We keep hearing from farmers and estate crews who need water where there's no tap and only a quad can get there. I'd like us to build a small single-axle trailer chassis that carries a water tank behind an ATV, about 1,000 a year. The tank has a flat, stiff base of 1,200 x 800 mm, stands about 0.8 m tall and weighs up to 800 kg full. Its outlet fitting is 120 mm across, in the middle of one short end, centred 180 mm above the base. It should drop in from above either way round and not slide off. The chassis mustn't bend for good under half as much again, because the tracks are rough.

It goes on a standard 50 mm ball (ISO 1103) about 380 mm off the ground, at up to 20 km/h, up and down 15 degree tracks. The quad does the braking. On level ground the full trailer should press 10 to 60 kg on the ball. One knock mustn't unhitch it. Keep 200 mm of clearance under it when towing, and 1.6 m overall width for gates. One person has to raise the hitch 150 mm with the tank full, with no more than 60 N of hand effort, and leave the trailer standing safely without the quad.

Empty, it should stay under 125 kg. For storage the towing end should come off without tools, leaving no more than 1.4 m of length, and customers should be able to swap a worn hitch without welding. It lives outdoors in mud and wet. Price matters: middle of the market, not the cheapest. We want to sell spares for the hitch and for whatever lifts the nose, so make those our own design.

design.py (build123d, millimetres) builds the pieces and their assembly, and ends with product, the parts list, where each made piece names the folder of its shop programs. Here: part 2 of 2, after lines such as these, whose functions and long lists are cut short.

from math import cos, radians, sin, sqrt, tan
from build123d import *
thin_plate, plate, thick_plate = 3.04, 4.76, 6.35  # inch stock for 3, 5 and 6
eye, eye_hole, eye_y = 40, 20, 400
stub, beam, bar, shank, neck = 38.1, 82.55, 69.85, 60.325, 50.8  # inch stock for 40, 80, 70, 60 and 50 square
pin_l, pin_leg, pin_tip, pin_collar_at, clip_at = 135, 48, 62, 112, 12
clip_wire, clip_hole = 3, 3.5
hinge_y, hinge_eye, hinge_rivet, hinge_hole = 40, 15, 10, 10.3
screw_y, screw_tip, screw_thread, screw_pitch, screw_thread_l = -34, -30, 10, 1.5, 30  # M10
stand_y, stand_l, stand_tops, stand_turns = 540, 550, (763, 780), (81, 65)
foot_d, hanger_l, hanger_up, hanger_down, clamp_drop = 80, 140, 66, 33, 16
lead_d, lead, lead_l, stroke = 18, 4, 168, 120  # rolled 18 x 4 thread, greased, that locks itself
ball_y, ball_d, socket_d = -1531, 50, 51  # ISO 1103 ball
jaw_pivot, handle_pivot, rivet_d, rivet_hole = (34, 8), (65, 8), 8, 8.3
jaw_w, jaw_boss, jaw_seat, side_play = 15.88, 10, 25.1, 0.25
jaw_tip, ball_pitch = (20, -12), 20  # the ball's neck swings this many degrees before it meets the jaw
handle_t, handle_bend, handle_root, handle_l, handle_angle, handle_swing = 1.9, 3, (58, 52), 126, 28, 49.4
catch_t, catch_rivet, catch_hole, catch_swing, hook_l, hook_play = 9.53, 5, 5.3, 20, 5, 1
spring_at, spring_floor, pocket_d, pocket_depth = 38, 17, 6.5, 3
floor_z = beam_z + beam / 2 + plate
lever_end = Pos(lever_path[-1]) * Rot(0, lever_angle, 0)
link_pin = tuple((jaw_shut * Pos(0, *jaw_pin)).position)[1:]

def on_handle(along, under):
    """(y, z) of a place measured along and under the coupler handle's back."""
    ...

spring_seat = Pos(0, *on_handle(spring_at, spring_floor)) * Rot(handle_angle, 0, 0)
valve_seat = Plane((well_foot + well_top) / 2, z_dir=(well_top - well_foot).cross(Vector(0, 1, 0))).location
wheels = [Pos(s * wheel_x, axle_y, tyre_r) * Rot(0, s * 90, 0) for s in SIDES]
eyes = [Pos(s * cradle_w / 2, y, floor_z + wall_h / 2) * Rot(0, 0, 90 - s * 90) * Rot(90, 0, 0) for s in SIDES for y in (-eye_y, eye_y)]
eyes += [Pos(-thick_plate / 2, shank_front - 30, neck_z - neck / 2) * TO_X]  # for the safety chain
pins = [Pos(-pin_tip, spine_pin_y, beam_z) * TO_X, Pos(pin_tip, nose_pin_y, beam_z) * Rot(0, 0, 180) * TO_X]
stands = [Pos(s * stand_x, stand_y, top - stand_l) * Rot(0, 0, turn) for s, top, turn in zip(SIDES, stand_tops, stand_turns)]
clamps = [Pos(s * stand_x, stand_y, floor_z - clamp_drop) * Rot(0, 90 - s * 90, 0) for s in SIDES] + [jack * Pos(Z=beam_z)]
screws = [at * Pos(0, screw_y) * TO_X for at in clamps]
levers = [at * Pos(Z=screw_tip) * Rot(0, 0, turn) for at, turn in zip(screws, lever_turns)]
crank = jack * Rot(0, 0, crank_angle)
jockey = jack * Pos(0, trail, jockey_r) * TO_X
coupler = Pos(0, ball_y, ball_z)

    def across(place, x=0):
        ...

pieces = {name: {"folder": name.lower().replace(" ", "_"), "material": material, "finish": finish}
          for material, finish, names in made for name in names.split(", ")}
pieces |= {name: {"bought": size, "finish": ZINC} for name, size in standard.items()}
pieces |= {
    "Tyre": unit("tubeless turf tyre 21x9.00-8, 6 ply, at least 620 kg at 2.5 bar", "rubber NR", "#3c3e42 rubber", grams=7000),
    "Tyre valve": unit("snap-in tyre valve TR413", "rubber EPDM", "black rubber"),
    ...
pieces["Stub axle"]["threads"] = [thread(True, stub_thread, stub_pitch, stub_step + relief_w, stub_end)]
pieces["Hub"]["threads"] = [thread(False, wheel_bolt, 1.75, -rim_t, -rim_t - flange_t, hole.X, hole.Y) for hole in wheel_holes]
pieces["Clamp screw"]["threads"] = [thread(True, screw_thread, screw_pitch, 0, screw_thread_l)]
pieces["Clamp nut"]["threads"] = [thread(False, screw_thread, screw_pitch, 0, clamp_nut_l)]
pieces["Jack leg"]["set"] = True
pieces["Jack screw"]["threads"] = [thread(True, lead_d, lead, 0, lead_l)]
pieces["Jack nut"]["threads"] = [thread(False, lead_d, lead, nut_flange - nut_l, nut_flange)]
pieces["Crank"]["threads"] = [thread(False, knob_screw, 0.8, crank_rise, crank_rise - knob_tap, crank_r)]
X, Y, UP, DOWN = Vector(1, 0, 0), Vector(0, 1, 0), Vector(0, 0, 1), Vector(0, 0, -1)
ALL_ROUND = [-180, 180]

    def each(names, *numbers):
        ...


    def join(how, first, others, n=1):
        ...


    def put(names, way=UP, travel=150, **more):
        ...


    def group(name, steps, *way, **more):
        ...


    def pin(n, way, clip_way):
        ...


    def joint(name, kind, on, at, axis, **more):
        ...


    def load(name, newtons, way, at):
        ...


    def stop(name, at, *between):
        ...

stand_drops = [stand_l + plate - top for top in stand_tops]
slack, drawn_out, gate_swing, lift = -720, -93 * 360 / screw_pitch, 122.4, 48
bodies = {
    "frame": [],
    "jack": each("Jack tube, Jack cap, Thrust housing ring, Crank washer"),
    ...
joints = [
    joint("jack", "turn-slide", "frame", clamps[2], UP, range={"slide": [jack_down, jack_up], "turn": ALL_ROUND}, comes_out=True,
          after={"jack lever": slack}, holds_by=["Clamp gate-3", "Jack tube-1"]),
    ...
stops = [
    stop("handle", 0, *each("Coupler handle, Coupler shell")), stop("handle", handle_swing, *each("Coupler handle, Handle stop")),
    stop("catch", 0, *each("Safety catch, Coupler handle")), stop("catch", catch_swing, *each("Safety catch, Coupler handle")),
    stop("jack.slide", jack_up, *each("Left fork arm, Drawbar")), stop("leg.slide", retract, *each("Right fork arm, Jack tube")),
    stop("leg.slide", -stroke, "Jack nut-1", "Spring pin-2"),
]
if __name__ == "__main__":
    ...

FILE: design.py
    # Welds are MIG fillets, made before painting or plating; the rim halves are seam welded airtight
    joins = [
        *[[rail, other, "weld"] for n, rail in enumerate(each("Right rail, Left rail"), 1)
          for other in each("Front plate, End plate") + each("Cross strip", 1, 2) + each("Clamp plate", n) + each("Eye plate", 2 * n - 1, 2 * n)],
        *[["Axle beam-1", other, "weld"] for other in each("Spine") + each("Pad, Stub axle, Beam end", 1, 2)], ["Spine-1", "Pad-3", "weld"],
        *join("weld", "Hitch shank", "Coupler tube"), ["Eye plate-5", "Coupler tube-1", "weld"], *join("weld", "Coupler shell", "Handle stop"),
        *join("weld", "Jack tube", "Jack cap"), *join("weld", "Jack screw", "Thrust collar"), *join("weld", "Crank", "Crank boss, Knob collar"),
        *join("weld", "Jack leg", "Right fork arm, Left fork arm"),
        *join("stake", "Jack leg", "Jack nut"), *join("press", "Spring pin", "Crank boss, Jack screw"), ["Spring pin-2", "Jack screw-1", "press"],
        *[[rivet, link, "stake"] for rivet in each("Link rivet", 1, 2) for link in each("Link", 1, 2)],
    ]
    order = [
        put("Axle beam"), put("Beam end", X), put(each("Beam end", 2), -X),
        put("Spine", -Y), put(each("Pad", 1, 2, 3)), put(each("Stub axle", 1, 2), DOWN),
        *group("cradle", [put("Front plate"), put("Right rail, Left rail"), put("End plate", Y), put(each("Cross strip", 1, 2)),
                          put("Clamp plate", X), put(each("Clamp plate", 2), -X),
                          put(each("Eye plate", 1, 2), X), put(each("Eye plate", 3, 4), -X)]),
        put(each("Cradle screw", *range(1, 7))), *[put(each(name, *range(1, 7)), DOWN) for name in ("Cradle washer", "Cradle nut")],
        put("Drawbar", -Y, 400), *pin(1, X, DOWN),
    ]

    def clamp(n, name, out, *way):
        """Adds a clamp's lever and gate to the joints, and gives the steps that build the clamp and bring it on."""
        lever, gate = name + " lever", name + " gate"
        bodies[lever], bodies[gate] = each("Clamp screw, Clamp collar, Grip", n), each("Clamp gate", n)
        joints.append(joint(lever, "screw", "frame", screws[n - 1], -out, pitch=screw_pitch, range=[drawn_out, 0], comes_out=True))
        joints.append(joint(gate, "hinge", "frame", clamps[n - 1] * Pos(Y=hinge_y), out.cross(Y), range=[0, gate_swing],
                            after={lever: drawn_out}, holds_by=each("Clamp collar, Clamp gate", n)))
        rear_bolt = (each("Stand bolt", 1, 3) + each("Jack bolt"))[n - 1]
        stops.extend([stop(lever, 0, *each("Clamp collar, Clamp gate", n)), stop(gate, gate_swing, f"Clamp gate-{n}", rear_bolt)])
        joins.extend(join("weld", "Clamp body", "Clamp nut", n) + join("weld", "Clamp screw", "Clamp collar", n) + join("press", "Clamp screw", "Grip", n))
        grip_way = (levers[n - 1] * lever_end).z_axis.direction
        return group(name + " clamp", [
            put(each("Clamp body", n)), put(each("Clamp nut", n), out), put(each("Clamp gate", n), out), put(each("Gate rivet", n)),
            *group(lever, [put(each("Clamp screw", n)), put(each("Clamp collar", n), -out), put(each("Grip", n), grip_way)], out)], *way)

    def nuts(n, way):
        return [put(each(name, 2 * n - 1, 2 * n), way, 40) for name in ("Washer", "Locknut")]

    for n, side, out, tube in ((1, "right", X, beam), (2, "left", -X, bar)):
        wheel, stand, pair, bolts = side + " wheel", side + " stand", (2 * n - 1, 2 * n), each("Wheel bolt", *range(4 * n - 3, 4 * n + 1))
        end_play = [pin_tip + tube / 2 - pin_collar_at, pin_tip - tube / 2 - clip_at - clip_wire / 2]
        stowed = floor_z - clamp_drop - hanger_down - stand_tops[n - 1] + stand_l
        bodies[wheel] = each("Hub, Inner bearing cup, Outer bearing cup, Grease seal, Grease cap, Inner rim, Outer rim, Tyre valve, Tyre", n) + bolts
        bodies[stand] = each("Stand tube, Stand loop, Stand foot", n)
        bodies[f"pin {n}"] = each("Bent pin, Pin collar, Spring clip", n)
        joints += [
            joint(wheel, "hinge", "frame", wheels[n - 1], X),
            joint(f"pin {n}", "turn-slide", "frame", pins[n - 1] * Pos(Z=pin_tip), out, range={"slide": end_play, "turn": ALL_ROUND}),
            joint(stand, "turn-slide", "frame", clamps[n - 1], UP, range={"slide": [stand_drops[n - 1], stowed], "turn": ALL_ROUND},
                  after={side + " lever": slack}, holds_by=each("Clamp gate, Stand tube", n)),
        ]
        stops += [stop(stand + ".slide", stowed, *each("Stand foot, Clamp plate", n))]
        joins += [
            *join("press", "Hub", "Inner bearing cup, Outer bearing cup, Grease seal, Grease cap", n),
            *join("weld", "Inner rim", "Outer rim", n), *join("press", "Tyre", "Inner rim, Outer rim", n), *join("snap", "Tyre valve", "Outer rim", n),
            *join("weld", "Stand tube", "Stand loop, Stand foot", n), *join("weld", "Bent pin", "Pin collar", n), *join("clamp", "Spring clip", "Bent pin", n),
        ]
        # Cups are pressed in before their cones, and the tyre is levered over the flange by way of the well
        order += [
            *group(side + " hub", [put(each("Hub", n)), put(each("Inner bearing cup, Inner bearing cone", n), -out),
                                   put(each("Grease seal", n), -out), put(each("Outer bearing cup, Outer bearing cone", n), out)], out),
            put(each("Hub washer", n), out), put(each("Castle nut", n), out), put(each("Split pin", n), -Y, 50), put(each("Grease cap", n), out),
            *group(wheel, [put(each("Inner rim", n)), put(each("Outer rim", n), out),
                           put(each("Tyre valve", n), -(wheels[n - 1] * valve_seat).z_axis.direction, 50), put(each("Tyre", n), out, 250)], out, 250),
            put(bolts, out),
            *clamp(n, side, out, out), put(each("Stand bolt", *pair), out), *nuts(n, -out),
            *group(stand, [put(each("Stand tube", n)), put(each("Stand loop", n)), put(each("Stand foot", n), DOWN)], DOWN, stand_l),
        ]
    order += [
        *group("jack", [
            put("Jack tube"), put("Jack cap"),
            *group("leg", [  # the nut goes on the screw before the pin that stops it, and is then staked into the leg
                put("Jack leg"), put("Right fork arm", X), put("Left fork arm", -X),
                *group("spindle", [put("Jack screw"), put("Thrust collar"), put("Thrust shaft ring, Thrust housing ring"),
                                   put("Jack nut", DOWN, 200), put(each("Spring pin", 2), crank.y_axis.direction)], UP, 250),
                *group("jockey wheel", [put("Jockey rim, Jockey tyre"), put("Wheel sleeve", X)], Y, 200),
                put("Jockey washer", X), put(each("Jockey washer", 2), -X), put("Jockey bolt", -X), put("Jockey nut", X)], DOWN, 400),
            *clamp(3, "jack", X, UP, 300), put("Crank washer"),
            *group("crank", [put("Crank boss"), put("Crank", crank.x_axis.direction), put("Knob collar"), put("Knob"), put("Knob washer"), put("Knob screw")]),
            put("Spring pin", crank.y_axis.direction)], X),
        put(each("Drawbar sleeve", 1, 2), -Y, 300), put(each("Jack bolt", 1, 2), X), *nuts(3, -X),
        *group("hitch", [put("Hitch shank"), put("Coupler tube"), put(each("Eye plate", 5), DOWN), put(each("Coupler sleeve", 1, 2), -Y)], -Y), *pin(2, -X, UP),
        *group("coupler", [  # catch and spring go into the handle first, and the bolts in last, under the lifted handle
            put("Coupler shell"), put("Handle stop"), put(each("Washer", 9, 10)), put(each("Coupler bolt", 1, 2)),
            put("Safety catch", path=[5 * Y, 50 * UP]), put("Catch spring", spring_seat.z_axis.direction),
            *group("linkage", [put("Coupler handle"), put("Jaw", -Y), put("Link", X), put(each("Link", 2), -X),
                               put(each("Link rivet, Pivot sleeve", 1, 2), X)],
                   turn={"at": across(handle_pivot).position, "axis": X, "angle": 42}, path=[5 * Y, [0, -70, -192]]),
            put(each("Pivot rivet", 1, 2) + each("Catch rivet"), X)]),
        *nuts(4, DOWN),
    ]

    product = {
        "name": "ATV water-tank trailer", "yearly": 1000,
        "pieces": pieces, "bodies": bodies, "joins": joins, "joints": joints, "stops": stops, "order": order,
        "loops": [{"between": ["link", "jaw"], "at": across(link_pin).position, "axis": X}],
        "couples": [{"follows": "leg.slide", "drive": "crank", "ratio": -lead / 360, "between": each("Jack nut, Jack screw")}],
        "springs": [{"copy": "Catch spring-1", "from": ["catch", (coupler * spring_seat).position],
                     "to": ["handle", across(on_handle(spring_at, handle_t)).position]}],
        "rolls": {"along": -Y, "wheels": [["right wheel", "Tyre-1"], ["left wheel", "Tyre-2"], ["jockey wheel", "Jockey tyre-1"]]},
        "carries": [{"on": each("Right rail, Left rail, Front plate, End plate"), "newtons": 7850}],
        "spec": {
            "size": [2200, 1430, None], "grams": 110000, "mates": [["Hub-1", "PCD 100"]],
            "work": [{"drive": "crank", "by": "hand", "out": "leg.slide", "travel": stroke, "newtons": 1500}],
            "loads": [  # ball weight and lift, pull and overrun on 15 degrees, jack and stand, a strap, a hand, the tyres' air
                load("Coupler shell", 600, DOWN, across((0, socket_d / 2))), load("Jaw", 1000, DOWN, across(jaw_tip)),
                load("Coupler shell", 3000, -Y, across((-socket_d / 2, 0))), load("Jaw", 3000, Y, across((jaw_seat, 0))),
                load("Wheel sleeve", 1500, UP, jockey), load("Stand foot", 1500, UP, stands[0]),
                load("Eye plate", 2000, UP, eyes[0] * Pos(eye / 2, eye_hole / 2, thick_plate / 2)),
                *[{"joint": name, "newtons": 200} for name in ("crank", "handle", "jack lever")], {"in": "Tyre-1", "bar": 2.5},
            ],
        },
        "show": [
            {"move": {"roll": 600}, "seconds": 1.3},
            {"move": {"catch": catch_swing}, "seconds": 0.2},
            {"move": {"handle": handle_swing}, "seconds": 0.6},
            {"move": {"handle": 0}, "seconds": 0.5},
            {"move": {"catch": 0, "jack lever": slack}, "seconds": 0.5},
            {"move": {"jack.slide": lift}, "seconds": 0.4},
            {"move": {"jack lever": 0}, "seconds": 0.4},
            {"move": {"crank": lift * 360 / lead, "right lever": slack, "left lever": slack}, "seconds": 2, "steady": True},
            {"move": {"right stand.slide": stand_drops[0], "left stand.slide": stand_drops[1]}, "seconds": 0.6},
            {"move": {"right lever": 0, "left lever": 0}, "seconds": 0.5},
        ],
    }
